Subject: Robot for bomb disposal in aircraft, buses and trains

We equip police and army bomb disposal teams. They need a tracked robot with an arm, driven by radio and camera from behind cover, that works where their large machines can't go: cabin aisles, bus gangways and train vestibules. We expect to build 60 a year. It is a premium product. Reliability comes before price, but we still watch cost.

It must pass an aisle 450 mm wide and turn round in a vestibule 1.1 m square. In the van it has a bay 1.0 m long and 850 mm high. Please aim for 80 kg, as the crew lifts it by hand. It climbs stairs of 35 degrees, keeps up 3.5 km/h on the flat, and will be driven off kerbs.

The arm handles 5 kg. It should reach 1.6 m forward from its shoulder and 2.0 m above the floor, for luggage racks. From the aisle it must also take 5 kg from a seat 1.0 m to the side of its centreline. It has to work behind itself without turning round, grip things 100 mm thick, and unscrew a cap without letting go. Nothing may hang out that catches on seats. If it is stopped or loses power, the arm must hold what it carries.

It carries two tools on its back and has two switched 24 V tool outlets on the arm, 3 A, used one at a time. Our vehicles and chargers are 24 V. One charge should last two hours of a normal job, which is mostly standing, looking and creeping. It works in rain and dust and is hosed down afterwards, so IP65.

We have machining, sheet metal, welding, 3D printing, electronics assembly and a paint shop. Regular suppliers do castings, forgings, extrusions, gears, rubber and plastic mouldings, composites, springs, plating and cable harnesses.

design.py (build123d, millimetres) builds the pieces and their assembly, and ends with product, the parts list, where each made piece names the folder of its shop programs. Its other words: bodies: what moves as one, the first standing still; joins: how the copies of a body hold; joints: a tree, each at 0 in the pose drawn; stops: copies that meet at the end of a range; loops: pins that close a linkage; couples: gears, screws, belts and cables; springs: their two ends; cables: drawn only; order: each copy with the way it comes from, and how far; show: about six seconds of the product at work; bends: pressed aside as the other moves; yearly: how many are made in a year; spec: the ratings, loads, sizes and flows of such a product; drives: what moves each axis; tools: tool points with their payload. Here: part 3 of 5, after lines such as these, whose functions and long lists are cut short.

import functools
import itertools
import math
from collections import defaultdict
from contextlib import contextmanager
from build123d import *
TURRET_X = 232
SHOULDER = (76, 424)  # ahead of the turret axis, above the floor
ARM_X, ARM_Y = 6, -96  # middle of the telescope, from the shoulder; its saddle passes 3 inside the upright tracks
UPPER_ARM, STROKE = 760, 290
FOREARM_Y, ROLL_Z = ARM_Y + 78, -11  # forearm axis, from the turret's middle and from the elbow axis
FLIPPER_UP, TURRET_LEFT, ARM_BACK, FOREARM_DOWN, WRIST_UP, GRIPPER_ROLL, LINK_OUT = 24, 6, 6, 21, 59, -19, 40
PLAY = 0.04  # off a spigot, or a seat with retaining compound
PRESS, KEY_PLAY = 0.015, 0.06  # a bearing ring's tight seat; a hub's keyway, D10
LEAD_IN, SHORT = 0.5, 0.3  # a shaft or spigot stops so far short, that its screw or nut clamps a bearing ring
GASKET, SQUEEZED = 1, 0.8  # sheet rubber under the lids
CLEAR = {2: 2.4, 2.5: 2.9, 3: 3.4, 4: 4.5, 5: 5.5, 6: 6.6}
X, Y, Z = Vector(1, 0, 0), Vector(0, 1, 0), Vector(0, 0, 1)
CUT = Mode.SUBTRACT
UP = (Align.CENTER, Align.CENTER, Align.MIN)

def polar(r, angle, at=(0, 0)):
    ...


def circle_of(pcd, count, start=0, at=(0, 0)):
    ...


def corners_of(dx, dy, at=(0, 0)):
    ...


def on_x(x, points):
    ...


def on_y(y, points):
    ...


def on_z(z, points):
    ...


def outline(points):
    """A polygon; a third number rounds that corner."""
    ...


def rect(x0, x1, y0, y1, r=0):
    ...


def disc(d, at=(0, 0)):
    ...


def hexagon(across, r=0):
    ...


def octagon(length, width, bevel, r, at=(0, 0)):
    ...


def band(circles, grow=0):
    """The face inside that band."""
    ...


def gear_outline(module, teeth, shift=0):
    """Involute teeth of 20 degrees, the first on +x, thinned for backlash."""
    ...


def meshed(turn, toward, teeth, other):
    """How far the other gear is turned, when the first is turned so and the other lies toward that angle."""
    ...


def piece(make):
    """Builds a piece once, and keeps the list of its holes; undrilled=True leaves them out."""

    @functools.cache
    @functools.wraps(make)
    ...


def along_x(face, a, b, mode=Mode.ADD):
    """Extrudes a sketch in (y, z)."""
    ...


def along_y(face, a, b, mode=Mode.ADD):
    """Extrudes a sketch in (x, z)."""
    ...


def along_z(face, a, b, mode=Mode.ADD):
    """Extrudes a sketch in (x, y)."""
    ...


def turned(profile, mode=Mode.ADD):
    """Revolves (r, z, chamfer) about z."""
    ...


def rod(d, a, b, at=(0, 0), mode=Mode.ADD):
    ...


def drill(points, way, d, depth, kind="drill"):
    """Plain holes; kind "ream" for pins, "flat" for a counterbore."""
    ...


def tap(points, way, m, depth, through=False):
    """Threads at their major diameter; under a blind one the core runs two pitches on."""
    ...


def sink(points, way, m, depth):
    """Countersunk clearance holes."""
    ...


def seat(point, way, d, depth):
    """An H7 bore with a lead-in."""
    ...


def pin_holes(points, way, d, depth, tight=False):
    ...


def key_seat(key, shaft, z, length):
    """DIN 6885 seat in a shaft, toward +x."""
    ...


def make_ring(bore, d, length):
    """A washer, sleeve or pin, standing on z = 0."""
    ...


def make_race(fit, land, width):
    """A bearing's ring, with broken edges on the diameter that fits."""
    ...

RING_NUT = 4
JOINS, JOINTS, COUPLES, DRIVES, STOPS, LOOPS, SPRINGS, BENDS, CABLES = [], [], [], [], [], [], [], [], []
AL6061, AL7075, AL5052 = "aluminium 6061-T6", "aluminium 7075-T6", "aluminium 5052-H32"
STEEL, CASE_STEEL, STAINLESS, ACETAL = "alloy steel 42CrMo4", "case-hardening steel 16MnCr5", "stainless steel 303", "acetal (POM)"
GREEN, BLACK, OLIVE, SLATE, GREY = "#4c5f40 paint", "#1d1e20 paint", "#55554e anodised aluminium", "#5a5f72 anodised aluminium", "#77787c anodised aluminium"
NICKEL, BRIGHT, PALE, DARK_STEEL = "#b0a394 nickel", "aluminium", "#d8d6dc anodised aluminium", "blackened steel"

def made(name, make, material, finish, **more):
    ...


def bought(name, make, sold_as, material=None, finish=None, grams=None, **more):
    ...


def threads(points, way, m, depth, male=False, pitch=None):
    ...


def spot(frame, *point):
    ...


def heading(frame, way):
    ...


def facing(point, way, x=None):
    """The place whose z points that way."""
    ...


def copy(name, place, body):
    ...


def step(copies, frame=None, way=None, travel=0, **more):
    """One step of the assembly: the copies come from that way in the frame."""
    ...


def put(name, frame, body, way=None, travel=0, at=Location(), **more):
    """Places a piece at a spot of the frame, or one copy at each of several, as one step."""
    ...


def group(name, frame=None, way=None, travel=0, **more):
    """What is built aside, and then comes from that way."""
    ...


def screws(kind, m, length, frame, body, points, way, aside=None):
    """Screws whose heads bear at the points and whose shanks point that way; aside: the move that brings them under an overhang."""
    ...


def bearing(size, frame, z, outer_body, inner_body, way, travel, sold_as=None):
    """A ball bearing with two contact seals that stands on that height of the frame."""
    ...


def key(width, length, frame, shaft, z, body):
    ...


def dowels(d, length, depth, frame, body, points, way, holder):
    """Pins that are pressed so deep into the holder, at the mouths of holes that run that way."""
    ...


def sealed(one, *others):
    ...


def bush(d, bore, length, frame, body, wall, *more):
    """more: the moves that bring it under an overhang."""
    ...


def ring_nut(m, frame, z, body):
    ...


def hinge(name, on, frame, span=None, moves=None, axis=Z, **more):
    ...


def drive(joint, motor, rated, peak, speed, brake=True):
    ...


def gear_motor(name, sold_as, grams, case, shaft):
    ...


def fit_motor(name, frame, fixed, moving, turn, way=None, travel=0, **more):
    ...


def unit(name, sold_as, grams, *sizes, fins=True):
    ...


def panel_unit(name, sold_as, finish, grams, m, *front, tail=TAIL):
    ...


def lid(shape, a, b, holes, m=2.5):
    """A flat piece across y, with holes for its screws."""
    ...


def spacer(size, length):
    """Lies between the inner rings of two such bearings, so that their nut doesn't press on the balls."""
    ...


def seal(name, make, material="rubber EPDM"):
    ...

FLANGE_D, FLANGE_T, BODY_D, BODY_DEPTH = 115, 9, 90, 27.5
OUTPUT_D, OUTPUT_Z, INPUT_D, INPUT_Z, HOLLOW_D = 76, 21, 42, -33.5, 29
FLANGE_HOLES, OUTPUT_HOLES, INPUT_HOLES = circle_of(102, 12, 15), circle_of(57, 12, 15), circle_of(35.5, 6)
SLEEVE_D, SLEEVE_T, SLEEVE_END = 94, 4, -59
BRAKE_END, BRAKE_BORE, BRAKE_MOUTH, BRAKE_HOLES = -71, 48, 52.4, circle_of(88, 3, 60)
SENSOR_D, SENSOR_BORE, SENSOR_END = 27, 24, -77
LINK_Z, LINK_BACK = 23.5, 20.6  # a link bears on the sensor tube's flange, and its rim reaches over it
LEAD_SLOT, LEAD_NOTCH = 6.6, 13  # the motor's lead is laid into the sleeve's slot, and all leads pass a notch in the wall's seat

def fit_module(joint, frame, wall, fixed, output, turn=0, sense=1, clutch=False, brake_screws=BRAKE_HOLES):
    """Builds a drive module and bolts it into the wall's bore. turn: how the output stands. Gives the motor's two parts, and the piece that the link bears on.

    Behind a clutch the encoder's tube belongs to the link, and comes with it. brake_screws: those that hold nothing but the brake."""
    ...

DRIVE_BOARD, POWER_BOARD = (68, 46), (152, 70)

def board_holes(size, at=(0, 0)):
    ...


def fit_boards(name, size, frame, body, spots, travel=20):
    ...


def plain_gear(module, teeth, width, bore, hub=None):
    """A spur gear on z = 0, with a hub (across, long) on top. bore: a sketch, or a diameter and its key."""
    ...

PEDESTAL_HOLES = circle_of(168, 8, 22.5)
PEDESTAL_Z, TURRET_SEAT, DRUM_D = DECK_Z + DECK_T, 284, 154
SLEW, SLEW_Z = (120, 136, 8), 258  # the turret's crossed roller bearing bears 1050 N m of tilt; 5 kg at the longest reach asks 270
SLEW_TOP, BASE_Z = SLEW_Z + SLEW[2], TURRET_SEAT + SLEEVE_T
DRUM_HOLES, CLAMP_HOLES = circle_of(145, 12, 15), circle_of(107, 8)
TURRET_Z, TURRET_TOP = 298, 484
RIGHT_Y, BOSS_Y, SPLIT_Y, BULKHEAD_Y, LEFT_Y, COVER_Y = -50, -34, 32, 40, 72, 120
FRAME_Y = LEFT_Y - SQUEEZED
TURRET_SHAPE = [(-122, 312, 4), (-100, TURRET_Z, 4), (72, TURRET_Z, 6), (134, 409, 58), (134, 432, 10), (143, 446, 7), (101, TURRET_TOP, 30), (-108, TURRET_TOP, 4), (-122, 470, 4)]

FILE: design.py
TURRET_ROOM = [(-102, 324, 14), (62, 322, 12), (*SHOULDER, 54.5), (-96, 458.5, 20)]
TURRET_SCREWS = [(x, 481.2) for x in (-85, -30, 25, 80)] + [(109.3, 471.5), (134.5, 446), (98.7, 352), (76.5, 313.5), (-119, 345), (-119, 400), (-119, 455), (-88, 304), (-48, 304), (62, 304)]
# The frame's bulkhead is bolted and dowelled metal to metal on ribs of the body, round the pinion
FRAME_BOLTS, TURRET_DOWELS, RIB_R, RIB_BLEND = [(-28, 473.5), (42, 473.5), (76, 331.5), (-111, 345), (-111, 445)], [(-39, 473.5), (82, 341)], 5.5, 9.3
BODY_FEET, ROOM_FLOOR = corners_of(56, 22.5), 310  # the roof's four screws stand over these, and close the driver's holes
FRONT_WAY = Vector(409 - TURRET_Z, 0, 72 - 134).normalized()
FRONT_PLUG = Vector(72, -29, TURRET_Z) + FRONT_WAY.cross(Y) * 66  # the shoulder's gear is greased here
BOX_SHAPE = (-85, 75, 324, 471)  # the cover's raised box
BOX_SCREWS = [(x, z) for x in range(-77, 68, 36) for z in (329, 466)] + [(x, z) for x in (-80, 70) for z in (375, 420)]
SHOULDER_MODULE, SHOULDER_GEAR, SHOULDER_PINION, SHIFT = 2, 52, 15, 0.3
GEAR_FACE, GEAR_DISH, PINION_FACE, PINION_END, PINION_ANGLE = (5, 33), 27, (33, 61), 73.5, 185.1  # case-hardened; the flanks bear 1100 MPa in work and 1800 at stall
PINION_HEX, NEEDLES = 21, (20, 28, 13)  # its plug in the hub, and the bearing of its tip
PINION_AT = polar(SHOULDER_MODULE * (SHOULDER_GEAR + SHOULDER_PINION) / 2, PINION_ANGLE, SHOULDER)
ROLLER, NIP = (60, 90, 13), 0.1  # crossed roller bearing, which stands so proud for its clamp
ROLLER_FACE, SPIGOT_END = NIP - RIGHT_Y, -6 - RIGHT_Y  # the spigots of gear and saddle share its inner ring
RING_HOLES, HUB_HOLES, HUB_PINS = circle_of(99, 8, 22.5), circle_of(44, 8, 22.5), circle_of(44, 2)
SERVICE_AT = (-28, 413)
SERVICE_HOLES = circle_of(64, 4, 0, SERVICE_AT)
JUNCTION, JUNCTION_AT = (34, 111, 14, 12, 49.5), (-87, 371.5)
TURRET_BOARDS = [(-68, z) for z in (361, 433)]  # upright, with their plugs under the cover's box
TRUNK_WAY, AERIAL_WAY, AERIAL_LEAD = (-30, 358), (-102, 467), (-112, 415)  # cable ways
AERIAL, AERIAL_Z, AERIAL_HOLES = (-113, 98), 445, [(-108, 435), (-96, 435)]
MOUTH, BRAKE_TOP = TURRET_SEAT - SENSOR_END, TURRET_SEAT - BRAKE_END  # of the sensor tube, which stands still; of the brake, which turns
# The hull's five cables end on a slip ring under the pedestal. A driver on the brake turns its rotor and lines the sensor tube,
# so that the rotor's leads turn as one with the turret and touch nothing that stands still
SLIP_CASE, SLIP_FLANGE, SLIP_HOLES = (45, 88), (80, 4), circle_of(72, 4, 45)  # across and long
SLIP_RIM, SLIP_PLAY, HEAD_ROOM_D = (88, 2), 0.1, 65  # the pedestal's rim round that flange, and its recess for the reducer's screws
AIR_WAY, AIR_WAY_R = (12, 2), (24, 50)  # wide and deep, from and to: the telescope breathes into the hull through this groove over that flange
SLIP_OUTLET, SLIP_OUTLET_Y, SLIP_OUTLET_Z = (32, 12), 25, 218  # the case's leads leave to the left
SLIP_SHAFT, SLIP_SHAFT_Z, SLIP_PIN, SLIP_PIN_Z = 18, (PEDESTAL_Z - 30, PEDESTAL_Z + 12), 3, PEDESTAL_Z + 7  # the rotor and its two drive pins
DRIVER_D, DRIVER_PLAY, DRIVER_GAP, DRIVER_T = 22, 0.3, 1.5, 2.5  # its tube; a side in its seats; to what stands still; its skirt and roof
DRIVER_FEET, DRIVER_TOP = [(x, -y) for x, y in BRAKE_HOLES[:2]], MOUTH + DRIVER_GAP + DRIVER_T  # under two of the brake's screws
DRIVER_FLAT = 14  # its left side clears the encoder's reader and the shoulder's reducer
LIMITER, LIMITER_FLANGE = (3.2, 4.5, 3), (7, 0.5)  # steel sleeves in its feet, through which those screws clamp the brake
TIE_REST, TIE_REST_Z = (17, 24, -5, 6), MOUTH + 8.5  # the arm's cables are tied down here, clear of the pinion's hub


@piece
def make_pedestal():
    z, face, rim = PEDESTAL_Z, TURRET_SEAT - LINK_Z, TURRET_SEAT - LINK_BACK
    pilot, under = (SLIP_FLANGE[0] + SLIP_PLAY) / 2, z - SLIP_RIM[1]
    with BuildPart() as pedestal:
        turned([(SLIP_RIM[0] / 2, z), (92, z), (92, z + 6, 1.5), (63, z + 6), (63, SLEW_Z), (SLEW[0] / 2 - 0.01, SLEW_Z), (SLEW[0] / 2 - 0.01, SLEW_TOP - NIP, LEAD_IN), (47, SLEW_TOP - NIP), (47, rim),
                (OUTPUT_D / 2, rim, LEAD_IN), (OUTPUT_D / 2, face), (SENSOR_BORE / 2, face), (SENSOR_BORE / 2, face - 8, 1), (HEAD_ROOM_D / 2, face - 8), (HEAD_ROOM_D / 2, z),
                (pilot, z), (pilot, under, LEAD_IN), (SLIP_RIM[0] / 2, under, 0.3)])
        along_z(rect(-AIR_WAY_R[1], -AIR_WAY_R[0], -AIR_WAY[0] / 2, AIR_WAY[0] / 2, 5.3), under, z + AIR_WAY[1], CUT)
        drill(on_z(face, OUTPUT_HOLES), -Z, CLEAR[4], 8)
        drill(on_z(z + 6, PEDESTAL_HOLES), -Z, CLEAR[5], 6)
        tap(on_z(SLEW_TOP - NIP, CLAMP_HOLES), -Z, 4, 9)
        tap(on_z(z, SLIP_HOLES), Z, 3, 7)
    return pedestal.part


@piece
def make_turret_slip_ring():
    (d, length), (wide, high) = SLIP_CASE, SLIP_OUTLET
    with BuildPart() as case:
        rod(d, PEDESTAL_Z - length, PEDESTAL_Z)
        rod(SLIP_FLANGE[0], PEDESTAL_Z - SLIP_FLANGE[1], PEDESTAL_Z)
        along_y(rect(-wide / 2, wide / 2, SLIP_OUTLET_Z - high / 2, SLIP_OUTLET_Z + high / 2, 3), 0, SLIP_OUTLET_Y)
        rod(SLIP_SHAFT + 0.1, SLIP_SHAFT_Z[0] - 0.1, PEDESTAL_Z, mode=CUT)
        drill(on_z(PEDESTAL_Z, SLIP_HOLES), -Z, CLEAR[3], SLIP_FLANGE[1])
    return case.part


@piece
def make_turret_slip_ring_rotor():
    low, top = SLIP_SHAFT_Z
    with BuildPart() as rotor:
        turned([(0, low), (SLIP_SHAFT / 2, low), (SLIP_SHAFT / 2, top, LEAD_IN), (0, top)])
        along_x(disc(SLIP_PIN, (0, SLIP_PIN_Z)), -DRIVER_D / 2 + DRIVER_PLAY, DRIVER_D / 2 - DRIVER_PLAY)
    return rotor.part


@piece
def make_slip_ring_driver():
    """Its skirt is centred in the brake. Its forked end floats on the rotor's drive pins, so that the slip ring takes torque only."""
    bore, tube, skirt = SLIP_SHAFT / 2 + DRIVER_PLAY, DRIVER_D / 2, BRAKE_MOUTH / 2 - DRIVER_PLAY
    end, hem, under, foot = PEDESTAL_Z + DRIVER_GAP, BRAKE_TOP - DRIVER_GAP, DRIVER_TOP - DRIVER_T, BRAKE_TOP + LIMITER[2]
    fork, root, (x0, x1, y0, y1) = SLIP_PIN / 2 + DRIVER_PLAY, SLIP_PIN_Z + SLIP_PIN / 2 + DRIVER_GAP, TIE_REST
    with BuildPart() as driver:
        for at in DRIVER_FEET:
            along_z(band([(0, 0, skirt + DRIVER_T), (*at, LIMITER_FLANGE[0] / 2)]), BRAKE_TOP, foot)
        rod(2 * (skirt - DRIVER_T), BRAKE_TOP, foot, mode=CUT)
        turned([(bore, end, LEAD_IN), (tube, end, 0.3), (tube, under, 0.5), (skirt - DRIVER_T, under), (skirt - DRIVER_T, hem), (skirt, hem, LEAD_IN), (skirt, DRIVER_TOP, 1), (bore, DRIVER_TOP)])
        fillet(driver.edges().group_by(Axis.Z)[-1].sort_by(SortBy.RADIUS)[0], DRIVER_T)  # the leads bend over this edge
        along_z(rect(-SLEEVE_D / 2, SLEEVE_D / 2, DRIVER_FLAT, SLEEVE_D / 2), hem, DRIVER_TOP, CUT)
        along_x(outline([(-fork - 1, end), (fork + 1, end), (fork, end + 2), (fork, root, 1), (-fork, root, 1), (-fork, end + 2)]), -DRIVER_D, DRIVER_D, CUT)
        along_y(outline([(x0, DRIVER_TOP), (x1, DRIVER_TOP), (x1, TIE_REST_Z, 1), (x0, TIE_REST_Z, 1)]), y0, y1)
        along_y(rect(x0 + 1.8, x1 - 1.8, DRIVER_TOP, DRIVER_TOP + 2), y0, y1, CUT)  # for a tie of 2.5
        drill(on_z(foot, DRIVER_FEET), -Z, LIMITER[1], LIMITER[2])
    return driver.part


@piece
def make_compression_limiter():
    (bore, d, length), (flange, t) = LIMITER, LIMITER_FLANGE
    with BuildPart() as sleeve:
        turned([(bore / 2, 0), (d / 2, 0), (d / 2, length), (flange / 2, length), (flange / 2, length + t), (bore / 2, length + t)])
    return sleeve.part


@piece
def make_slewing_clamp():
    with BuildPart() as ring:
        along_z(disc(126) - disc(BODY_D + 4), SLEW_TOP, SLEW_TOP + 4)
        sink(on_z(SLEW_TOP + 4, CLAMP_HOLES), -Z, 4, 4)
    return ring.part


@piece
def make_turret_drum():
    under, top = SLEW_Z - 2.5, BASE_Z - NIP
    with BuildPart() as drum:
        turned([(65, under), (DRUM_D / 2, under, 0.8), (DRUM_D / 2, top, 0.5), (SLEW[1] / 2, top, LEAD_IN), (SLEW[1] / 2, SLEW_Z), (65, SLEW_Z)])
        tap(on_z(top, DRUM_HOLES), -Z, 3, 8)
    return drum.part


@piece
def make_turret_base():
    spigot, t = SLEW[1] / 2 - PLAY / 2, TURRET_Z - BASE_Z
    with BuildPart() as base:
        turned([(SLEEVE_D / 2, TURRET_Z), (DRUM_D / 2, TURRET_Z, 0.5), (DRUM_D / 2, BASE_Z, 0.5), (spigot, BASE_Z), (spigot, SLEW_TOP, LEAD_IN), (65, SLEW_TOP), (65, BASE_Z), (SLEEVE_D / 2, BASE_Z, LEAD_IN)])
        rod(LEAD_NOTCH, BASE_Z, TURRET_Z, (0, SLEEVE_D / 2), CUT)
        tap(on_z(TURRET_Z, FLANGE_HOLES), -Z, 4, t, True)
        tap(on_z(TURRET_Z, BODY_FEET), -Z, 5, t, True)
        sink(on_z(TURRET_Z, DRUM_HOLES), -Z, 3, t)
    return base.part


def shoulder_wall(points):
    return [(SHOULDER[0] + x, RIGHT_Y, SHOULDER[1] + z) for x, z in points]


def ribbed(room):
    """A pocket of the turret's body, less the ribs on its walls, which blend into them."""
    with BuildSketch(mode=Mode.PRIVATE) as pocket:
        add(room)
        with Locations(*FRAME_BOLTS):
            Circle(RIB_R, mode=CUT)
        for pin in TURRET_DOWELS:  # each shares the nearest bolt's rib
            add(band([(*pin, RIB_R), (*min(FRAME_BOLTS, key=lambda at: math.dist(at, pin)), RIB_R)]), mode=CUT)
        offset(amount=-RIB_BLEND)
        offset(amount=RIB_BLEND)
    return pocket.sketch


@piece
def make_turret_body():
    with BuildPart() as body:
        along_y(outline(TURRET_SHAPE), RIGHT_Y, SPLIT_Y)
        along_y(ribbed(band(TURRET_ROOM)), BOSS_Y, SPLIT_Y, CUT)
        along_y(ribbed(outline([(-116, ROOM_FLOOR, 14), (64, ROOM_FLOOR, 10), (74, 362, 10), (-14, 362, 15), (-14, 462, 10), (-50, 462, 10), (-58, 478.5, 10), (-116, 478.5, 20)])), RIGHT_Y + 3, BOSS_Y, CUT)
        rod(SLEEVE_D + 2, TURRET_Z, 363, mode=CUT)
        along_y(disc(80, SHOULDER), RIGHT_Y, BOSS_Y, CUT)
        along_y(disc(36, (-36, SERVICE_AT[1])), RIGHT_Y, BOSS_Y, CUT)
        seat((SHOULDER[0], RIGHT_Y, SHOULDER[1]), Y, ROLLER[1], ROLLER[2] - NIP)
        seat((PINION_AT[0], BOSS_Y, PINION_AT[1]), -Y, NEEDLES[1], NEEDLES[2])
        tap(shoulder_wall(RING_HOLES), Y, 4, 9.5)
        tap(on_y(RIGHT_Y, SERVICE_HOLES), Y, 3, 3, True)
        drill(on_y(RIGHT_Y, corners_of(*JUNCTION[3:], JUNCTION_AT)), Y, CLEAR[3], 3)
        tap(on_y(SPLIT_Y, TURRET_SCREWS), -Y, 3, 8.5)
        tap(on_y(SPLIT_Y, FRAME_BOLTS), -Y, 5, 13.5)
        pin_holes(on_y(SPLIT_Y, TURRET_DOWELS), -Y, 6, 12.5, True)
        drill(on_z(TURRET_Z, BODY_FEET), Z, CLEAR[5], ROOM_FLOOR - TURRET_Z + 0.5)
        tap(on_z(TURRET_TOP, BODY_FEET), -Z, 6, 6, True)
        tap([FRONT_PLUG], -FRONT_WAY, 6, 7, True)
    return body.part


@piece
def make_turret_frame():
    with BuildPart() as frame:
        along_y(outline(TURRET_SHAPE), SPLIT_Y, FRAME_Y)
        along_y(band(TURRET_ROOM), BULKHEAD_Y, FRAME_Y, CUT)
        rod(SLEEVE_D + 2, TURRET_Z, 363, mode=CUT)
        for x, z in TURRET_BOARDS:
            along_y(rect(x - 14, x + 14, z - 24, z + 24, 6), SPLIT_Y, BULKHEAD_Y, CUT)
        along_y(disc(44, (96, 424)), SPLIT_Y, BULKHEAD_Y, CUT)
        for d, at in ((28, (62, 346)), (24, TRUNK_WAY), (14, AERIAL_WAY), (LEAD_NOTCH, polar(SLEEVE_D / 2, 180, PINION_AT))):
            along_y(disc(d, at), SPLIT_Y, BULKHEAD_Y, CUT)
        seat((PINION_AT[0], SPLIT_Y, PINION_AT[1]), Y, SLEEVE_D, BULKHEAD_Y - SPLIT_Y)
        tap([(PINION_AT[0] + x, SPLIT_Y, PINION_AT[1] + z) for x, z in FLANGE_HOLES], Y, 4, BULKHEAD_Y - SPLIT_Y, True)
        tap([p for at in TURRET_BOARDS for p in on_y(SPLIT_Y, board_holes(DRIVE_BOARD[::-1], at))], Y, 3, BULKHEAD_Y - SPLIT_Y, True)
        drill(on_y(FRAME_Y, TURRET_SCREWS), -Y, 3.6, FRAME_Y - SPLIT_Y)
        drill(on_y(SPLIT_Y, FRAME_BOLTS), Y, CLEAR[5], BULKHEAD_Y - SPLIT_Y)
        pin_holes(on_y(SPLIT_Y, TURRET_DOWELS), Y, 6, BULKHEAD_Y - SPLIT_Y)
    return frame.part


@piece
def make_turret_cover():
    (x0, x1, z0, z1), top = BOX_SHAPE, COVER_Y - 2
    with BuildPart() as cover:
        along_y(outline(TURRET_SHAPE), LEFT_Y, LEFT_Y + 3)
        along_y(rect(*BOX_SHAPE, 5), LEFT_Y, top)
        along_y(rect(x0 + 2.5, x1 - 2.5, z0 + 2.5, z1 - 2.5, 6.3), LEFT_Y, top - 4, CUT)
        along_y(rect(x0 + 9, x1 - 9, z0 + 9, z1 - 9, 8.3), LEFT_Y, top, CUT)
        tap(on_y(top, BOX_SCREWS), -Y, 2.5, 4, True)
        drill(on_y(LEFT_Y, TURRET_SCREWS), Y, CLEAR[3], 3)
        drill(on_y(LEFT_Y, AERIAL_HOLES), Y, CLEAR[4], 3)
        drill(on_y(LEFT_Y, [AERIAL_LEAD]), Y, 6, 3)
    return cover.part


@piece
def make_turret_lid():
    with BuildPart() as part:
        along_y(rect(*BOX_SHAPE, 5), COVER_Y - 2, COVER_Y)
        sink(on_y(COVER_Y, BOX_SCREWS), -Y, 2.5, 2)
    return part.part


@piece
def make_turret_gasket():
    return lid(outline(TURRET_SHAPE) - band(TURRET_ROOM, -1), FRAME_Y, FRAME_Y + GASKET, TURRET_SCREWS, 3)


@piece
def make_aerial_bracket():
    """The aerial's lead comes out of the turret into its pocket."""
    foot, x = AERIAL_Z - 41, AERIAL_LEAD[0]
    with BuildPart() as bracket:
        along_z(outline([(-122, LEFT_Y + 3), (-90, LEFT_Y + 3), (-90, 90, 5), (-104, 108, 8), (-122, 108, 8)]), foot, AERIAL_Z)
        along_y(rect(x - 5.5, x + 5.5, foot + 4, AERIAL_Z - 17, 5.3), LEFT_Y + 3, 103, CUT)
        drill([(x, LEFT_Y + 10, foot)], Z, 4, 5)  # drains the pocket
        tap([(*AERIAL, AERIAL_Z)], -Z, 6, 20, True)
        tap(on_y(LEFT_Y + 3, AERIAL_HOLES), Y, 4, 8.5)
    return bracket.part


@piece
def make_service_cover():
    return lid(disc(76, SERVICE_AT), RIGHT_Y - SQUEEZED - 1.5, RIGHT_Y - SQUEEZED, SERVICE_HOLES, 3)


@piece
def make_service_gasket():
    return lid(disc(72, SERVICE_AT) - disc(56, SERVICE_AT), RIGHT_Y - GASKET, RIGHT_Y, SERVICE_HOLES, 3)


# Round the shoulder axis z points to the right, so z = -y.


@piece
def make_bearing_clamp():
    with BuildPart() as ring:
        along_z(disc(111) - disc(78), ROLLER_FACE, ROLLER_FACE + 4)
        sink(on_z(ROLLER_FACE + 4, RING_HOLES), -Z, 4, 4)
    return ring.part


@piece
def make_shoulder_gear():
    with BuildPart() as gear:
        along_z(gear_outline(SHOULDER_MODULE, SHOULDER_GEAR, -SHIFT), *GEAR_FACE)
        turned([(0, GEAR_FACE[1]), (34, GEAR_FACE[1]), (34, ROLLER_FACE - ROLLER[2]), (ROLLER[0] / 2 - 0.01, ROLLER_FACE - ROLLER[2]), (ROLLER[0] / 2 - 0.01, SPIGOT_END, LEAD_IN), (0, SPIGOT_END)])
        turned([(0, GEAR_FACE[0]), (43.5, GEAR_FACE[0]), (43.5, GEAR_DISH, 2), (14, GEAR_DISH), (14, 60), (0, 60)], CUT)
        drill(on_z(GEAR_DISH, HUB_HOLES), Z, CLEAR[6], SPIGOT_END - GEAR_DISH)
        pin_holes(on_z(SPIGOT_END, HUB_PINS), -Z, 6, SPIGOT_END - GEAR_DISH)
    return gear.part


@piece
def make_shoulder_pinion():
    """In the drive module's coordinates. Plug and journal lie under the roots of the teeth, so that the hob runs out."""
    with BuildPart() as pinion:
        along_z(gear_outline(SHOULDER_MODULE, SHOULDER_PINION, SHIFT), *PINION_FACE)
        along_z(hexagon(PINION_HEX), LINK_Z + SHORT, PINION_FACE[0])
        turned([(0, PINION_FACE[1]), (NEEDLES[0] / 2 - 0.01, PINION_FACE[1]), (NEEDLES[0] / 2 - 0.01, PINION_END, LEAD_IN), (0, PINION_END)])
    return pinion.part


@piece
def make_pinion_hub():
    with BuildPart() as hub:
        turned([(0, LINK_Z), (OUTPUT_D / 2, LINK_Z), (OUTPUT_D / 2, LINK_BACK, LEAD_IN), (40, LINK_BACK), (40, LINK_Z + 4, 0.5), (19, LINK_Z + 4), (19, PINION_FACE[0] - 0.5, 0.5), (13, PINION_FACE[0] - 0.5),
                (13, PINION_FACE[0]), (0, PINION_FACE[0])])
        along_z(hexagon(PINION_HEX + 2 * PLAY), LINK_Z, PINION_FACE[0], CUT)
        drill(on_z(LINK_Z, OUTPUT_HOLES), Z, CLEAR[4], 4)
    return hub.part


made("Pedestal", make_pedestal, AL6061, BLACK)
made("Slewing clamp", make_slewing_clamp, AL6061, BRIGHT)
made("Turret drum", make_turret_drum, AL6061, BLACK)
made("Turret base", make_turret_base, AL6061, BLACK)
made("Turret body", make_turret_body, AL6061, BLACK)
made("Turret frame", make_turret_frame, AL6061, BLACK)
made("Turret cover", make_turret_cover, AL6061, BLACK)
made("Turret lid", make_turret_lid, AL5052, BLACK)
made("Aerial bracket", make_aerial_bracket, AL6061, BLACK)
made("Service cover", make_service_cover, AL5052, BLACK)
seal("Turret gasket", make_turret_gasket)
seal("Service gasket", make_service_gasket)
made("Bearing clamp", make_bearing_clamp, AL6061, BLACK)
made("Shoulder gear", make_shoulder_gear, CASE_STEEL, DARK_STEEL)
made("Shoulder pinion", make_shoulder_pinion, CASE_STEEL, DARK_STEEL)
made("Pinion hub", make_pinion_hub, STEEL, DARK_STEEL)
made("Slip ring driver", make_slip_ring_driver, "PA12", "white plastic")
TURRET_SLIP_RING = "flanged slip ring 45 x 88 with its leads, gold contacts, 6 ways of 20 A and 18 of 2 A, three pairs of them for 75 ohm video"
bought("Turret slip ring", make_turret_slip_ring, TURRET_SLIP_RING, AL6061, GREY, 320)
bought("Turret slip ring rotor", make_turret_slip_ring_rotor, TURRET_SLIP_RING, STAINLESS, "stainless steel", 60)
bought("Compression limiter", make_compression_limiter, "knurled compression limiter for M3, 3.2 x 4.5 x 3, flange 7 x 0.5", STAINLESS, "stainless steel")
bought("Needle bearing", lambda: make_race(NEEDLES[1], NEEDLES[0] + 0.02, NEEDLES[2]), "needle roller bearing RNA4902, 20 x 28 x 13, 16.4 kN", "bearing steel", "ground steel", 22)
SLEWING = "crossed roller bearing 120 x 136 x 8, sealed, 16.5 kN"
bought("Slewing bearing outer ring", lambda: make_race(SLEW[1], 128.4, SLEW[2]), SLEWING, "bearing steel", "ground steel", 88)
bought("Slewing bearing inner ring", lambda: make_race(SLEW[0], 128, SLEW[2]), SLEWING, "bearing steel", "ground steel", 82)
CROSSED = "crossed roller bearing 60 x 90 x 13, sealed, 24.3 kN"
bought("Shoulder bearing outer ring", lambda: make_race(ROLLER[1], 74.4, ROLLER[2]), CROSSED, "bearing steel", "ground steel", 173)
bought("Shoulder bearing inner ring", lambda: make_race(ROLLER[0], 74, ROLLER[2]), CROSSED, "bearing steel", "ground steel", 127)
unit("Video transmitter", "video transmitter 9-36 V 8 W", 110, *JUNCTION)
panel_unit("Rod aerial", "glass fibre rod aerial 265 long on a spring foot, M6", "#dcdcd0 plastic", 70, 6, (6, 0),
           *[p for z in range(10, 110, 5) for p in ((6, z), (5, z + 1.5), (6, z + 3))], (6, 110), (7.5, 110), (7.5, 265, 3), (0, 266))

# ---------------------------------------------------------------- telescope: x and z from the shoulder axis, z along the arm

TUBE_AT, WALL = (ARM_X, ARM_Y), 2.5
OUTER, INNER = (87, 75), (78, 66)
SADDLE, ROOT_Z, LEDGE_Z, SADDLE_TOP, COLLAR_Z, TUBE_TOP = (94, 82), -26, 36, 87, 456, 483
SADDLE_T = (SADDLE[0] - OUTER[0]) / 2
INNER_Z, INNER_TOP, CARRIER_T, FOOT_TOP = 28, 646, 16, -10
LIFT_TEETH, LIFT_ANGLE, LIFT_FACE, LEAD, SCREW_Z, NUT_TOP = 36, 190, 7, 4, 4, 54  # module 1
SCREW_AT, LIFT_MOTOR = (ARM_X + 18, ARM_Y), ((32, 48), (32, 60), (32, 27))
LIFT_AT = polar(LIFT_TEETH, LIFT_ANGLE, SCREW_AT)
TUBE_PLAY = 0.5  # across two opposite pads: more than the two extrusions scatter together
PAD_T, PAD_D, PEG_D, LOW_PADS, HIGH_PADS = (OUTER[0] - 2 * WALL - INNER[0] - TUBE_PLAY) / 2, 16, 8, 51, 471
PAD_SPREAD, GROOVE = (12, 18), (7, 1)  # two pads to a flat take the twist; the groove runs down the inner tube's front
SLEEVE_SCREWS = corners_of(41, 35, TUBE_AT)
# The cables are tied straight up a mast as far as the nut carrier travels. Above that they go on as a coil, round the mast and round a guide
# that hangs from the elbow and never leaves the mast
MAST_AT, MAST, MAST_Z, MAST_BOSS = (ARM_X - 4.5, ARM_Y + 13.5), (9, 10), (FOOT_TOP - 4, 605), (7, FOOT_TOP + 6)
LANES = [polar(r, angle, MAST_AT) for r, angle in ((8.2, 90), (7.2, 165), (6.2, 127))]  # of the arm's cable, the motor's and the cameras'
JACKET_Z = 30  # the lowest tie on the mast, where the arm's cable gets its jacket
COIL_R, COIL_TURNS, COIL_Z, GUIDE, GUIDE_Z = 12.5, 20, (365, 596), (6, 8), (MAST_Z[1] - STROKE - 25, INNER_TOP - 5)
SADDLE_SCREW, SADDLE_FACE, TUBE_VENT = (7, 73), -SPIGOT_END - SHORT, (ARM_X, 536)
CARRIER_SCREWS = [(ARM_X + x, INNER_Z + 7) for x in (-24, 24)]
SPIGOT_SCREWS = [(ARM_Y + y, INNER_TOP - 13) for y in (-13, 13)]


def sleeve_shape(grow=0):
    """What stands out does so to front and back; at the sides run turret and tracks."""
    return rect(ARM_X - SADDLE[0] / 2 - grow, ARM_X + SADDLE[0] / 2 + grow, ARM_Y - SADDLE[1] / 2, ARM_Y + SADDLE[1] / 2, 4)


def outer_shape(grow=0):
    """The outer tube's section, as corners; grow = -WALL gives its inside."""
    return octagon(OUTER[0] + 2 * grow, OUTER[1] + 2 * grow, 14 + 0.6 * grow, 8.3 + grow, TUBE_AT)


def inner_shape(grow=0, at=TUBE_AT):
    return octagon(INNER[0] + 2 * grow, INNER[1] + 2 * grow, 10 + 0.6 * grow, 4 + grow, at)


def grooved_shape(grow=0):
    """The inner tube's outside."""
    x, half = ARM_X + INNER[0] / 2 + grow, GROOVE[0] / 2 - grow
    return inner_shape(grow) + [(x, ARM_Y - half - 0.5), (x - GROOVE[1], ARM_Y - half + 0.5), (x - GROOVE[1], ARM_Y + half - 0.5), (x, ARM_Y + half + 0.5)]


def pad_places(size, z):
    """Two places on each flat of a tube at that height, and their outward direction."""
    return [(Vector(ARM_X, ARM_Y, z) + way * (size[k] / 2) + way.cross(Z) * (side * PAD_SPREAD[k]), way) for k, axis in enumerate((X, Y)) for way in (axis, -axis) for side in (-1, 1)]


@piece
def make_arm_saddle():
    side = ARM_Y + OUTER[1] / 2
    with BuildPart() as saddle:
        along_z(sleeve_shape(), ROOT_Z, LEDGE_Z)
        along_z(outline(outer_shape(SADDLE_T)), LEDGE_Z, SADDLE_TOP)
        along_y(disc(68) & rect(-40, 40, ROOT_Z, 40), side, -ROLLER_FACE)
        along_y(disc(68), side + SADDLE_T + 0.2, -ROLLER_FACE)
        along_y(disc(ROLLER[0] - PLAY), -ROLLER_FACE, SADDLE_FACE)
        along_z(outline(outer_shape(0.1)), ROOT_Z, SADDLE_TOP, CUT)
        along_y(disc(24), side - 1, SADDLE_FACE, CUT)
        tap(on_y(SADDLE_FACE, HUB_HOLES), -Y, 6, SADDLE_FACE - side, True)
        pin_holes(on_y(SADDLE_FACE, HUB_PINS), -Y, 6, 10.5, True)
        tap(on_z(ROOT_Z, SLEEVE_SCREWS), Z, 3, 9)
        sink(on_y(ARM_Y - SADDLE[1] / 2, [SADDLE_SCREW]), Y, 2.5, SADDLE_T)
    return saddle.part


@piece
def make_outer_tube():
    with BuildPart() as tube:
        along_z(outline(outer_shape()) - outline(outer_shape(-WALL)), ROOT_Z, TUBE_TOP)
        drill([(0, ARM_Y + OUTER[1] / 2, 0)], -Y, 20, WALL)
        tap(on_y(ARM_Y - OUTER[1] / 2, [SADDLE_SCREW]), Y, 2.5, WALL, True)
        for point, way in pad_places(OUTER, HIGH_PADS):
            drill([point], -way, PEG_D + 0.1, WALL)
    return tube.part


@piece
def make_collar():
    with BuildPart() as collar:
        along_z(sleeve_shape(), TUBE_TOP - 7, TUBE_TOP)
        along_z(outline(outer_shape(2)), COLLAR_Z, TUBE_TOP)
        along_z(outline(outer_shape(0.1)), COLLAR_Z, TUBE_TOP, CUT)
        tap(on_z(TUBE_TOP, SLEEVE_SCREWS), -Z, 3, 7, True)
    return collar.part

@piece
def make_wiper_plate():
    with BuildPart() as wiper:
        along_z(sleeve_shape(1.5) - outline(inner_shape(1.5)), TUBE_TOP + SQUEEZED, TUBE_TOP + SQUEEZED + 4)
        drill(on_z(TUBE_TOP + SQUEEZED, SLEEVE_SCREWS), Z, CLEAR[3], 4)
    return wiper.part


@piece
def make_wiper_lip():
    with BuildPart() as lip:
        along_z(sleeve_shape() - outline(grooved_shape(-0.3)), TUBE_TOP, TUBE_TOP + GASKET)
        drill(on_z(TUBE_TOP, SLEEVE_SCREWS), Z, CLEAR[3], GASKET)
    return lip.part


@piece
def make_inner_tube():
    with BuildPart() as tube:
        along_z(outline(grooved_shape()) - outline(inner_shape(-WALL)), INNER_Z, INNER_TOP)
        for point, way in pad_places(INNER, LOW_PADS):
            drill([point], -way, PEG_D + 0.1, WALL)
        for side in (-1, 1):
            tap(on_y(ARM_Y + side * INNER[1] / 2, [TUBE_VENT]), Y * -side, 4, WALL, True)
            sink(on_y(ARM_Y + side * INNER[1] / 2, CARRIER_SCREWS), Y * -side, 3, WALL)
            sink(on_x(ARM_X + side * INNER[0] / 2, SPIGOT_SCREWS), X * -side, 3, WALL)
    return tube.part


@piece
def make_slide_pad():
    with BuildPart() as pad:
        turned([(0, 0.2 - WALL), (PEG_D / 2, 0.2 - WALL, 0.4), (PEG_D / 2, 0), (PAD_D / 2, 0), (PAD_D / 2, PAD_T, 0.5), (0, PAD_T)])
    return pad.part


@piece
def make_arm_foot():
    under, deck = ROOT_Z - 4, FOOT_TOP - 5
    with BuildPart() as foot:
        along_z(sleeve_shape(), under, ROOT_Z)
        along_z(outline(outer_shape(-WALL - 0.2)), ROOT_Z, FOOT_TOP)
        with BuildSketch(mode=Mode.PRIVATE) as boss:
            add([disc(32, SCREW_AT), band([(*at, MAST_BOSS[0]) for at in (SCREW_AT, MAST_AT)])])
            fillet(boss.vertices().filter_by(lambda v: 2 * MAST_BOSS[0] > math.dist((v.X, v.Y), MAST_AT) > MAST_BOSS[0] + 1), 5.3)
        along_z(boss.sketch, FOOT_TOP, MAST_BOSS[1])
        rod(32, FOOT_TOP, INNER_Z, SCREW_AT)
        along_z(band([(*LIFT_AT, 20.3), (*SCREW_AT, 20.3)]), under, deck, CUT)
        rod(26, SCREW_Z, INNER_Z, SCREW_AT, CUT)
        rod(18, deck, SCREW_Z, SCREW_AT, CUT)
        seat((*SCREW_AT, SCREW_Z), -Z, 22, 6)
        seat((*SCREW_AT, deck), Z, 22 - PRESS, 6)
        seat((*LIFT_AT, FOOT_TOP), -Z, 16, 5)
        sink(on_z(deck, circle_of(26, 4, 45, LIFT_AT)), Z, 3, 5)
        drill(on_z(under, SLEEVE_SCREWS), Z, CLEAR[3], 4)
        drill([(*MAST_AT, MAST_BOSS[1])], -Z, MAST[1] + 0.1, MAST_BOSS[1] - MAST_Z[0], "flat")
    return foot.part


@piece
def make_foot_cover():
    with BuildPart() as cover:
        along_z(sleeve_shape(1.5), ROOT_Z - 6, ROOT_Z - 4)
        drill(on_z(ROOT_Z - 6, SLEEVE_SCREWS), Z, CLEAR[3], 2)
    return cover.part


@piece
def make_telescope_gear():
    return plain_gear(1, LIFT_TEETH, LIFT_FACE, (10 + PLAY / 2, 3), (13.5, 2))


@piece
def make_nut_carrier():
    top = INNER_Z + CARRIER_T
    with BuildPart() as carrier:
        along_z(outline(inner_shape(-WALL - 0.1)), INNER_Z, top)
        along_z(band([(*LIFT_AT, 17), (*MAST_AT, 7), (*LANES[0], 5.5)]), INNER_Z, top, CUT)  # passes the motor, the mast and the cables on it
        seat((*SCREW_AT, top), -Z, 24, CARRIER_T)
        tap(on_z(top, circle_of(32, 4, 45, SCREW_AT)), -Z, 4, 8)
        for side in (-1, 1):
            tap(on_y(ARM_Y + side * (INNER[1] / 2 - WALL - 0.1), CARRIER_SCREWS), Y * -side, 3, 6.5)
    return carrier.part


@piece
def make_ball_screw():
    end, top = FOOT_TOP - 14, NUT_TOP + STROKE
    with BuildPart() as screw:
        turned([(0, end - 4.5), (4, end - 4.5, 0.5), (4, end), (5, end), (5, SCREW_Z - 6), (5.005, SCREW_Z - 6), (5.005, SCREW_Z), (6, SCREW_Z), (6, top, 0.5), (0, top)])
        key_seat(3, 10, end + 4.5, 8)
        drill([(0, 0, top)], -Z, 5, 10)
    return screw.part


@piece
def make_cable_mast():
    return make_ring(*MAST, MAST_Z[1] - MAST_Z[0])


@piece
def make_coil_guide():
    return make_ring(*GUIDE, GUIDE_Z[1] - GUIDE_Z[0])


@piece
def make_screw_spacer():
    return spacer("6900", SCREW_Z - FOOT_TOP - 7)


@piece
def make_ball_nut():
    with BuildPart() as nut:
        along_z(disc(40) & rect(-15, 15, -20, 20), NUT_TOP - 10, NUT_TOP)
        rod(23.98, NUT_TOP - 40, NUT_TOP - 10)
        rod(12.1, NUT_TOP - 40, NUT_TOP, mode=CUT)
        drill(on_z(NUT_TOP, circle_of(32, 4, 45)), -Z, CLEAR[4], 10)
    return nut.part


made("Arm saddle", make_arm_saddle, AL6061, BLACK)
made("Outer tube", make_outer_tube, AL6061, "#1d1e20 anodised aluminium")
made("Collar", make_collar, AL6061, BLACK)
made("Wiper plate", make_wiper_plate, ACETAL, "black plastic")
seal("Wiper lip", make_wiper_lip)
made("Inner tube", make_inner_tube, AL6061, PALE)
made("Slide pad", make_slide_pad, ACETAL, "white plastic")
made("Arm foot", make_arm_foot, AL6061, BLACK)
made("Foot cover", make_foot_cover, AL5052, BLACK)
made("Telescope gear", make_telescope_gear, STEEL, DARK_STEEL)
made("Nut carrier", make_nut_carrier, AL6061, BRIGHT)
made("Cable mast", make_cable_mast, "stainless steel 304", "stainless steel")
made("Coil guide", make_coil_guide, AL6061, BRIGHT)
made("Screw spacer", make_screw_spacer, STAINLESS, "stainless steel")
BALL_SCREW = "ball screw and nut 12 x 4, thread 340 long, ends machined, 8.8 kN"
bought("Ball screw", make_ball_screw, BALL_SCREW, "bearing steel", "bright steel", 300,
       threads=threads([(0, 0, NUT_TOP + STROKE)], -Z, 5, 10) + threads([(0, 0, FOOT_TOP - 14)], -Z, 8, 4.5, True, 1))
bought("Ball nut", make_ball_nut, BALL_SCREW, "bearing steel", "grey steel", 137)
panel_unit("Tube vent", "membrane vent screw, IP67, M4", "black plastic", None, 4, (3, 0), (3, 1.5, 0.4), (0, 1.5), tail=WALL)
bought("Stop washer", lambda: make_ring(5.3, 22, 3), "shaft end washer 5.3 x 22 x 3", "steel", "zinc steel")
gear_motor("Telescope motor", "brushless planetary gear motor 32 mm, 24 V 60 W, 5 to 1, 750 rpm, 0.5 N m, with brake, multi-turn absolute encoder and CAN driver", 410, (LIFT_MOTOR, 16, 26, 3), (10, 14, 3, 7))

# ---------------------------------------------------------------- elbow housing: x and z from the elbow axis

ELBOW_Y, ELBOW_LID_Y, ELBOW_FLOOR, ELBOW_WALL = ARM_Y + 38, ARM_Y - 49, ARM_Y + 27, 5.5
ELBOW_SHAPE = [(45, -96, 18), (23, -45, 40), (0, 0, FLANGE_D / 2), (-23, -45, 40), (-45, -96, 18)]
ELBOW_SCREWS = [(0, 54.75), (0, -111.25)] + [(side * x, z) for side in (-1, 1) for x, z in ((43.1, 33.7), (56.9, -15), (60.25, -63), (45, -111.25))]
ELBOW_BOARD = (0, -78)


@piece
def make_elbow_housing():
    under = INNER_TOP - UPPER_ARM
    with BuildPart() as housing:
        along_y(band(ELBOW_SHAPE), ELBOW_LID_Y + 4, ELBOW_Y - 4)
        along_y(band(ELBOW_SHAPE, -0.5), ELBOW_LID_Y, ELBOW_Y)  # a seam near each end
        along_z(outline(inner_shape(-WALL - 0.1, (0, ARM_Y))), under - 25, under)
        along_y(band(ELBOW_SHAPE, -ELBOW_WALL), ELBOW_LID_Y, ELBOW_FLOOR, CUT)
        along_z(outline([(x, ARM_Y + y, 6.3) for x, y in ((27, -24), (27, 24), (3, 24), (3, 5), (-14, 5), (-14, 24), (-27, 24), (-27, -24))]), under - 25, under + ELBOW_WALL + 1, CUT)
        drill([(MAST_AT[0] - ARM_X, MAST_AT[1], under - 25)], Z, GUIDE[1] + 0.1, GUIDE_Z[1] - INNER_TOP + 25, "flat")
        along_y(disc(LEAD_NOTCH, (0, -SLEEVE_D / 2)), ELBOW_FLOOR, ELBOW_Y, CUT)
        seat((0, ELBOW_Y, 0), -Y, SLEEVE_D, ELBOW_Y - ELBOW_FLOOR)
        tap(on_y(ELBOW_Y, FLANGE_HOLES), -Y, 4, 8.1)
        tap(on_y(ELBOW_LID_Y, ELBOW_SCREWS), Y, 2.5, 6.5)
        tap(on_y(ELBOW_FLOOR, board_holes(DRIVE_BOARD, ELBOW_BOARD)), Y, 3, 5.5)
        for side in (-1, 1):
            tap([(side * (INNER[0] / 2 - WALL - 0.1), y, z - UPPER_ARM) for y, z in SPIGOT_SCREWS], X * -side, 3, 12, True)
    return housing.part


@piece
def make_elbow_lid():
    return lid(band(ELBOW_SHAPE), ELBOW_LID_Y - SQUEEZED - 2.5, ELBOW_LID_Y - SQUEEZED, ELBOW_SCREWS)


@piece
def make_elbow_gasket():
    return lid(band(ELBOW_SHAPE) - band(ELBOW_SHAPE, -ELBOW_WALL), ELBOW_LID_Y - GASKET, ELBOW_LID_Y, ELBOW_SCREWS)


made("Elbow housing", make_elbow_housing, AL6061, NICKEL)
made("Elbow lid", make_elbow_lid, AL5052, NICKEL)
seal("Elbow gasket", make_elbow_gasket)

TURRET = Pos(TURRET_X, 0, 0) * Rot(0, 0, TURRET_LEFT)
ARM = TURRET * Pos(SHOULDER[0], 0, SHOULDER[1]) * Rot(0, -ARM_BACK, 0)
ELBOW = ARM * Pos(ARM_X, 0, UPPER_ARM)
TURRET_DRIVE = TURRET * facing((0, 0, TURRET_SEAT), -Z, X)
SHOULDER_DRIVE = TURRET * facing((PINION_AT[0], SPLIT_Y - SLEEVE_T, PINION_AT[1]), -Y, -Z)
ELBOW_DRIVE = ELBOW * facing((0, ELBOW_Y + SLEEVE_T, 0), Y, -X)


def turret_board(at, y):
    return TURRET * facing((at[0], y, at[1]), Y, -Z)


def fit_telescope():
    spindle, lift, gear_z = ARM * Pos(*SCREW_AT), ARM * facing((*LIFT_AT, FOOT_TOP), -Z, X), FOOT_TOP - 14
    turn = meshed(0, LIFT_ANGLE, LIFT_TEETH, LIFT_TEETH)
    saddle = put("Arm saddle", ARM, "shoulder")
    dowels(6, 20, 10, ARM, "shoulder", on_y(SADDLE_FACE, HUB_PINS), -Y, saddle)
    bush(24, 20, 14, ARM * facing((0, SADDLE_FACE, 0), Y), "shoulder", saddle)
    with group("outer tube", ARM, Z, 120):
        tube = put("Outer tube", ARM, "shoulder")
        for point, way in pad_places([v - 2 * WALL for v in OUTER], HIGH_PADS):
            put("Slide pad", ARM * facing(point, -way), "shoulder", Z, 5)
        JOINS.extend([[tube, saddle, "glue"], [put("Collar", ARM, "shoulder", Z, 35), tube, "glue"]])
    screws("sunk", 2.5, 6, ARM, "shoulder", on_y(ARM_Y - SADDLE[1] / 2, [SADDLE_SCREW]), Y)  # sets the tube's height while its epoxy cures
    with group("inner tube", ARM, -Z, 690):
        foot = put("Arm foot", ARM, "shoulder")
        put("Screw spacer", spindle, "ball screw", Z, 35, Pos(0, 0, FOOT_TOP + 1))
        upper = bearing("6900", spindle, SCREW_Z - 6, "shoulder", "ball screw", Z, 35)
        lower = bearing("6900", spindle, FOOT_TOP - 5, "shoulder", "ball screw", -Z, 25)
        motor = fit_motor("Telescope motor", lift, "shoulder", "telescope motor", -turn, -Z, 45)
        screws("sunk", 3, 10, ARM, "shoulder", on_z(FOOT_TOP - 5, circle_of(26, 4, 45, LIFT_AT)), Z)
        carrier = put("Nut carrier", ARM, "telescope", Z, 90)
        pair = copy("Ball screw", spindle, "ball screw"), copy("Ball nut", spindle, "telescope")
        step(pair, ARM, Z, 140)
        screws("cap", 4, 16, spindle, "telescope", on_z(NUT_TOP, circle_of(32, 4, 45)), -Z)
        key(3, 8, spindle, 10, gear_z + 4.5, "ball screw")
        gears = put("Telescope gear", spindle, "ball screw", -Z, 18, Pos(0, 0, gear_z)), put("Telescope gear", ARM, "telescope motor", -Z, 18, Pos(*LIFT_AT, gear_z) * Rot(0, 0, turn))
        ring_nut(8, spindle, gear_z - RING_NUT, "ball screw")
        washer = put("Stop washer", spindle, "ball screw", Z, 5, Pos(0, 0, NUT_TOP + STROKE))
        screws("cap", 5, 10, spindle, "ball screw", [(0, 0, NUT_TOP + STROKE + 3)], -Z)
        JOINS.append([put("Cable mast", ARM, "shoulder", Z, 375, Pos(*MAST_AT, MAST_Z[0])), foot, "glue"])
        inner = put("Inner tube", ARM, "telescope", Z, MAST_Z[1] - INNER_Z + 5)
        for side in (-1, 1):
            screws("sunk", 3, 8, ARM, "telescope", on_y(ARM_Y + side * INNER[1] / 2, CARRIER_SCREWS), Y * -side)
        for point, way in pad_places(INNER, LOW_PADS):
            put("Slide pad", ARM * facing(point, way), "telescope", Z, 5)
    sealed(foot, saddle, put("Foot cover", ARM, "shoulder", -Z, 10))
    screws("button", 3, 12, ARM, "shoulder", on_z(ROOT_Z - 6, SLEEVE_SCREWS), Z)
    BENDS.append([put("Wiper lip", ARM, "shoulder", Z, 170), inner])
    put("Wiper plate", ARM, "shoulder", Z, 170)
    screws("button", 3, 10, ARM, "shoulder", on_z(TUBE_TOP + SQUEEZED + 4, SLEEVE_SCREWS), -Z)
    for side in (-1, 1):
        put("Tube vent", ARM * facing(on_y(ARM_Y + side * INNER[1] / 2, [TUBE_VENT])[0], Y * side), "telescope", Z, 5)
    JOINS.extend([[gears[1], motor[1], "glue"], [upper[1], pair[0], "press"], [lower[0], foot, "press"]])
    JOINTS.append({"name": "telescope", "type": "slide", "on": "shoulder", "moves": "telescope", "at": spot(ARM, *TUBE_AT, HIGH_PADS), "axis": heading(ARM, Z), "range": [0, STROKE]})
    STOPS.extend([{"joint": "telescope", "at": 0, "between": [carrier, foot]}, {"joint": "telescope", "at": STROKE, "between": [pair[1], washer]}])
    hinge("ball screw", "shoulder", spindle)
    COUPLES.append({"follows": "ball screw", "drive": "telescope", "ratio": -360 / LEAD, "between": list(pair), "unit": True})
    COUPLES.append({"follows": "telescope motor", "drive": "ball screw", "ratio": 1, "between": [gears[1], gears[0]]})
    drive("telescope", motor, 650, 1300, 50)
    return saddle


def fit_slewing_ring():
    """Pedestal, bearing and drive go on the deck before the turret covers their screws."""
    deck = Pos(TURRET_X, 0, 0)
    with group("slewing ring", deck, Z, SLIP_CASE[1] + 10):
        pedestal = put("Pedestal", deck, "hull")
        with group("drum", deck, Z, 15):
            drum = put("Turret drum", TURRET, "turret")
            step([copy("Slewing bearing outer ring", TURRET * Pos(0, 0, SLEW_Z), "turret"), copy("Slewing bearing inner ring", deck * Pos(0, 0, SLEW_Z), "hull")], deck, Z, 35)
        put("Slewing clamp", deck, "hull", Z, 25)
        screws("sunk", 4, 12, deck, "hull", on_z(SLEW_TOP + 4, CLAMP_HOLES), -Z)
        with group("turret base", deck, Z, 32):
            base = put("Turret base", TURRET, "turret")
            motor, tube = fit_module("turret", TURRET_DRIVE, base, "turret", "hull", TURRET_LEFT, brake_screws=BRAKE_HOLES[2:])
            with group("slip ring driver", TURRET, Z, MOUTH - PEDESTAL_Z + 5):
                driver = put("Slip ring driver", TURRET, "turret")
                JOINS.extend([sleeve, driver, "press"] for sleeve in put("Compression limiter", TURRET, "turret", Z, 15, [Pos(*p, BRAKE_TOP) for p in DRIVER_FEET]))
            screws("cap", 3, 20, TURRET, "turret", on_z(BRAKE_TOP + LIMITER[2] + LIMITER_FLANGE[1], DRIVER_FEET), -Z)
        screws("sunk", 3, 16, TURRET, "turret", on_z(TURRET_Z, DRUM_HOLES), -Z)
        screws("cap", 4, 16, deck, "hull", on_z(TURRET_SEAT - LINK_Z - 8, OUTPUT_HOLES), Z)
        # The rotor's leads go up the driver first, and get their plugs' housings afterwards.
        step([copy("Turret slip ring", deck, "hull"), copy("Turret slip ring rotor", TURRET, "turret")], deck, -Z, 20)
        screws("cap", 3, 10, deck, "hull", on_z(PEDESTAL_Z - SLIP_FLANGE[1], SLIP_HOLES), Z)
    screws("button", 5, 14, deck, "hull", on_z(PEDESTAL_Z + 6, PEDESTAL_HOLES), -Z)
    sealed(pedestal, "Front deck-1", tube)
    sealed(base, drum)
    hinge("turret", "hull", TURRET * Pos(0, 0, TURRET_SEAT - OUTPUT_Z), [-205 - TURRET_LEFT, 205 - TURRET_LEFT])
    drive("turret", motor, 87, 176, 30)
    return base


def fit_turret(base):
    axis, pivot = TURRET * facing((SHOULDER[0], 0, SHOULDER[1]), -Y, X), ARM * facing((0, 0, 0), -Y, X)
    turn = meshed(ARM_BACK, PINION_ANGLE, SHOULDER_GEAR, SHOULDER_PINION) + 90
    pinion_frame, rings = SHOULDER_DRIVE * Rot(0, 0, turn), axis * Pos(0, 0, ROLLER_FACE - ROLLER[2])
    with group("turret body", TURRET, Z, 70):
        body = put("Turret body", TURRET, "turret")
        dowels(6, 20, 12, TURRET, "turret", on_y(SPLIT_Y, TURRET_DOWELS), -Y, body)
        put("Video transmitter", TURRET * facing((JUNCTION_AT[0], RIGHT_Y + 3, JUNCTION_AT[1]), Y, X), "turret", Z, 85)
        screws("button", 3, 8, TURRET, "turret", on_y(RIGHT_Y, corners_of(*JUNCTION[3:], JUNCTION_AT)), Y)
        put("Service gasket", TURRET, "turret", -Y, 5)
        put("Service cover", TURRET, "turret", -Y, 10)
        screws("button", 3, 6, TURRET, "turret", on_y(RIGHT_Y - SQUEEZED - 1.5, SERVICE_HOLES), Y)
        screws("button", 6, 8, TURRET, "turret", [FRONT_PLUG], -FRONT_WAY)
        needles = put("Needle bearing", SHOULDER_DRIVE, "turret", -Z, 85, Pos(0, 0, SPLIT_Y - SLEEVE_T - BOSS_Y))
        roller = copy("Shoulder bearing outer ring", rings, "turret"), copy("Shoulder bearing inner ring", rings, "shoulder")
        step(roller, axis, Z, 18)
        clamp = put("Bearing clamp", axis, "turret", Z, 10)
        screws("sunk", 4, 12, axis, "turret", on_z(ROLLER_FACE + 4, RING_HOLES), -Z)
    screws("cap", 5, 20, TURRET, "turret", on_z(ROOM_FLOOR, BODY_FEET), -Z, Y * 70)  # laid in from the side, and driven through the roof
    screws("button", 6, 6, TURRET, "turret", on_z(TURRET_TOP, BODY_FEET), -Z)
    gear = put("Shoulder gear", pivot, "shoulder", -Z, 90)
    with group("upper arm", pivot, Z, 20):
        saddle = fit_telescope()
    screws("cap", 6, 30, pivot, "shoulder", on_z(GEAR_DISH, HUB_HOLES), Z)
    with group("turret frame", TURRET, Y, 85):
        frame = put("Turret frame", TURRET, "turret")
        motor, _ = fit_module("shoulder pinion", SHOULDER_DRIVE, frame, "turret", "shoulder pinion", turn)
        hub = put("Pinion hub", pinion_frame, "shoulder pinion", Z, 10)
        screws("cap", 4, 12, pinion_frame, "shoulder pinion", on_z(LINK_Z + 4, OUTPUT_HOLES), -Z)
        pinion = put("Shoulder pinion", pinion_frame, "shoulder pinion", Z, 12)
        for at in TURRET_BOARDS:
            fit_boards("Drive board", DRIVE_BOARD, turret_board(at, BULKHEAD_Y), "turret", [(0, 0)], 40)
    screws("cap", 5, 20, TURRET, "turret", on_y(BULKHEAD_Y, FRAME_BOLTS), -Y)
    put("Turret gasket", TURRET, "turret", Y, 45)
    with group("turret cover", TURRET, Y, 45):
        cover = put("Turret cover", TURRET, "turret")
        bush(6, 3, 3, TURRET * facing(on_y(LEFT_Y + 3, [AERIAL_LEAD])[0], Y), "turret", cover)
        put("Aerial bracket", TURRET, "turret", Y, 50)
        screws("cap", 4, 10, TURRET, "turret", on_y(LEFT_Y, AERIAL_HOLES), Y)
    screws("cap", 3, 50, TURRET, "turret", on_y(LEFT_Y + 3, TURRET_SCREWS), -Y)
    sealed(cover, put("Turret lid", TURRET, "turret", Y, 10))
    screws("sunk", 2.5, 6, TURRET, "turret", on_y(COVER_Y, BOX_SCREWS), -Y)
    put("Rod aerial", TURRET * Pos(*AERIAL, AERIAL_Z), "turret", Z, 10)
    sealed(body, frame, base, clamp, roller[0])
    sealed(frame, base)
    sealed(saddle, roller[1])
    JOINS.extend([[needles, body, "glue"], [pinion, hub, "glue"]])
    # Over a tool fork the controller stops the arm at 70 degrees back, and stows it there with the telescope 10 out; the range is that with the turret turned aside.
    hinge("shoulder", "turret", pivot * Pos(0, 0, -RIGHT_Y), [-90 + ARM_BACK, 105 + ARM_BACK], axis=-Z)
    hinge("shoulder pinion", "turret", SHOULDER_DRIVE)
    COUPLES.append({"follows": "shoulder pinion", "drive": "shoulder", "ratio": SHOULDER_GEAR / SHOULDER_PINION, "between": [pinion, gear]})
    drive("shoulder", motor, 290, 590, 12)  # 5 kg at the longest reach asks 253 N m, and starting 35 more


# ---------------------------------------------------------------- forearm root: x along the forearm from the elbow axis

ROOT_Y, ROOT_FLOOR, ROOT_LID_Y = 28, 34, 60
ROOT_SHAPE = [(-38, 36, 4), (-38, -42, 4), (132, -42, 4), (150, -20, 4), (150, 36, 4)]
ROOT_ROOM = [(-32.5, 30.5, 5.3), (-32.5, -36.5, 5.3), (129.4, -36.5, 5.3), (144.5, -18, 5.3), (144.5, 30.5, 5.3)]
ROOT_SCREWS = [(x, z) for x in (-28, 21, 70, 119) for z in (33.25, -39.25)] + [(-35.25, -3), (147.25, 8)]
NECK_HOLES, ROOT_BOLTS = circle_of(35, 6), [(54, -13), (98, -12), (98, -29), (122, -30)]
NECK_PINS, ROOT_PINS, HEAD_PINS = circle_of(35, 2, 90), [(54, -25), (111, -30)], [(-22.8, 8), (22.8, 8)]
SOCKETS, SOCKET_Z, SOCKET_FLANGE = [(-14, 47), (102, 47)], 36, (22, 8, 2)  # across, to its screws, thick
SOCKET_SCREWS = [p for at in SOCKETS for p in corners_of(SOCKET_FLANGE[1], SOCKET_FLANGE[1], at)]
TOOL_SWITCH, TOOL_SWITCH_AT = (40, 26, 18, 15, 7), (68, 13)
ROOT_STEP, COVER_SEAM = 36, 118  # in the root's lid and the roll drive's cover
ROLL_BACK, BULKHEAD_X, HEAD_X, GEAR_X, HEAD_END, NECK_END, ROLL_TOP = 38, 148, 156, 173, 188, 206, 45
ROLL_WAY_D = 10  # the bushed hole that leads the cables into the roll shaft
RELIEF_D, RELIEF_Y = 132, -21.5  # the roll housing passes the elbow reducer's flange
ROLL_GEAR, ROLL_PINION, ROLL_FACE, PINION_W, SHAFT_HEX = 44, 22, 10.5, 15.5, 21  # module 1; the flats that drive the roll and wrist shafts
ROLL_MOTOR, ROLL_MOTOR_Z = ((38, 56), (36, 20), (26, 12), (22, 10)), ROLL_Z + (ROLL_GEAR + ROLL_PINION) / 2  # gearhead, flat motor, brake and encoder
# The motor goes in from the front on a plate, whose ears take its torque and which the head shuts in. The head carries the end of its shaft
ROLL_PLATE_X, ROLL_PLATE_D, ROLL_PILOT, ROLL_PCD, ROLL_SHAFT, ROLL_BUSH = HEAD_X - 5, 38.5, 22, 30, 12, 8
JOINT_DRIVER, ROLL_DRIVER_AT = (36, 24, 12, 13, 7), (124, 15)
GREASE_PLUG, TEST_PLUG = (161, -ROOT_Y, 16), (49, RELIEF_Y, 33)  # of the roll gears, and for the forearm's leak test
HEAD_SCREWS = [(side * y, z) for side in (-1, 1) for y, z in ((22, 38), (22.5, 24))]  # a driver passes over the forearm
COVER_SCREWS, COVER_NOSE = [(x, y) for x in (58, COVER_SEAM + 5) for y in (-22, 22)], [(181, -12), (181, 12)]
SHAFT_FEET = corners_of(5, 18.5)


@piece
def make_elbow_hub():
    """In the drive module's coordinates."""
    end = FOREARM_Y + ROOT_Y + 1.5 - ELBOW_Y - SLEEVE_T
    with BuildPart() as hub:
        turned([(11, LINK_Z), (OUTPUT_D / 2, LINK_Z), (OUTPUT_D / 2, LINK_BACK, LEAD_IN), (42, LINK_BACK), (42, LINK_Z + 4, 1), (24 - PLAY / 2, LINK_Z + 4), (24 - PLAY / 2, end, LEAD_IN), (11, end, 1)])
        drill(on_z(LINK_Z, OUTPUT_HOLES), Z, CLEAR[4], 4)
        tap(on_z(end, NECK_HOLES), -Z, 5, 13)
        pin_holes(on_z(end, NECK_PINS), -Z, 5, 12, True)
        with Locations(*[facing(p, -Z) for p in on_z(end - 12, NECK_PINS)]):
            Cone(2.4, 0, 1.5, align=UP, mode=CUT)  # the drill's point
    return hub.part
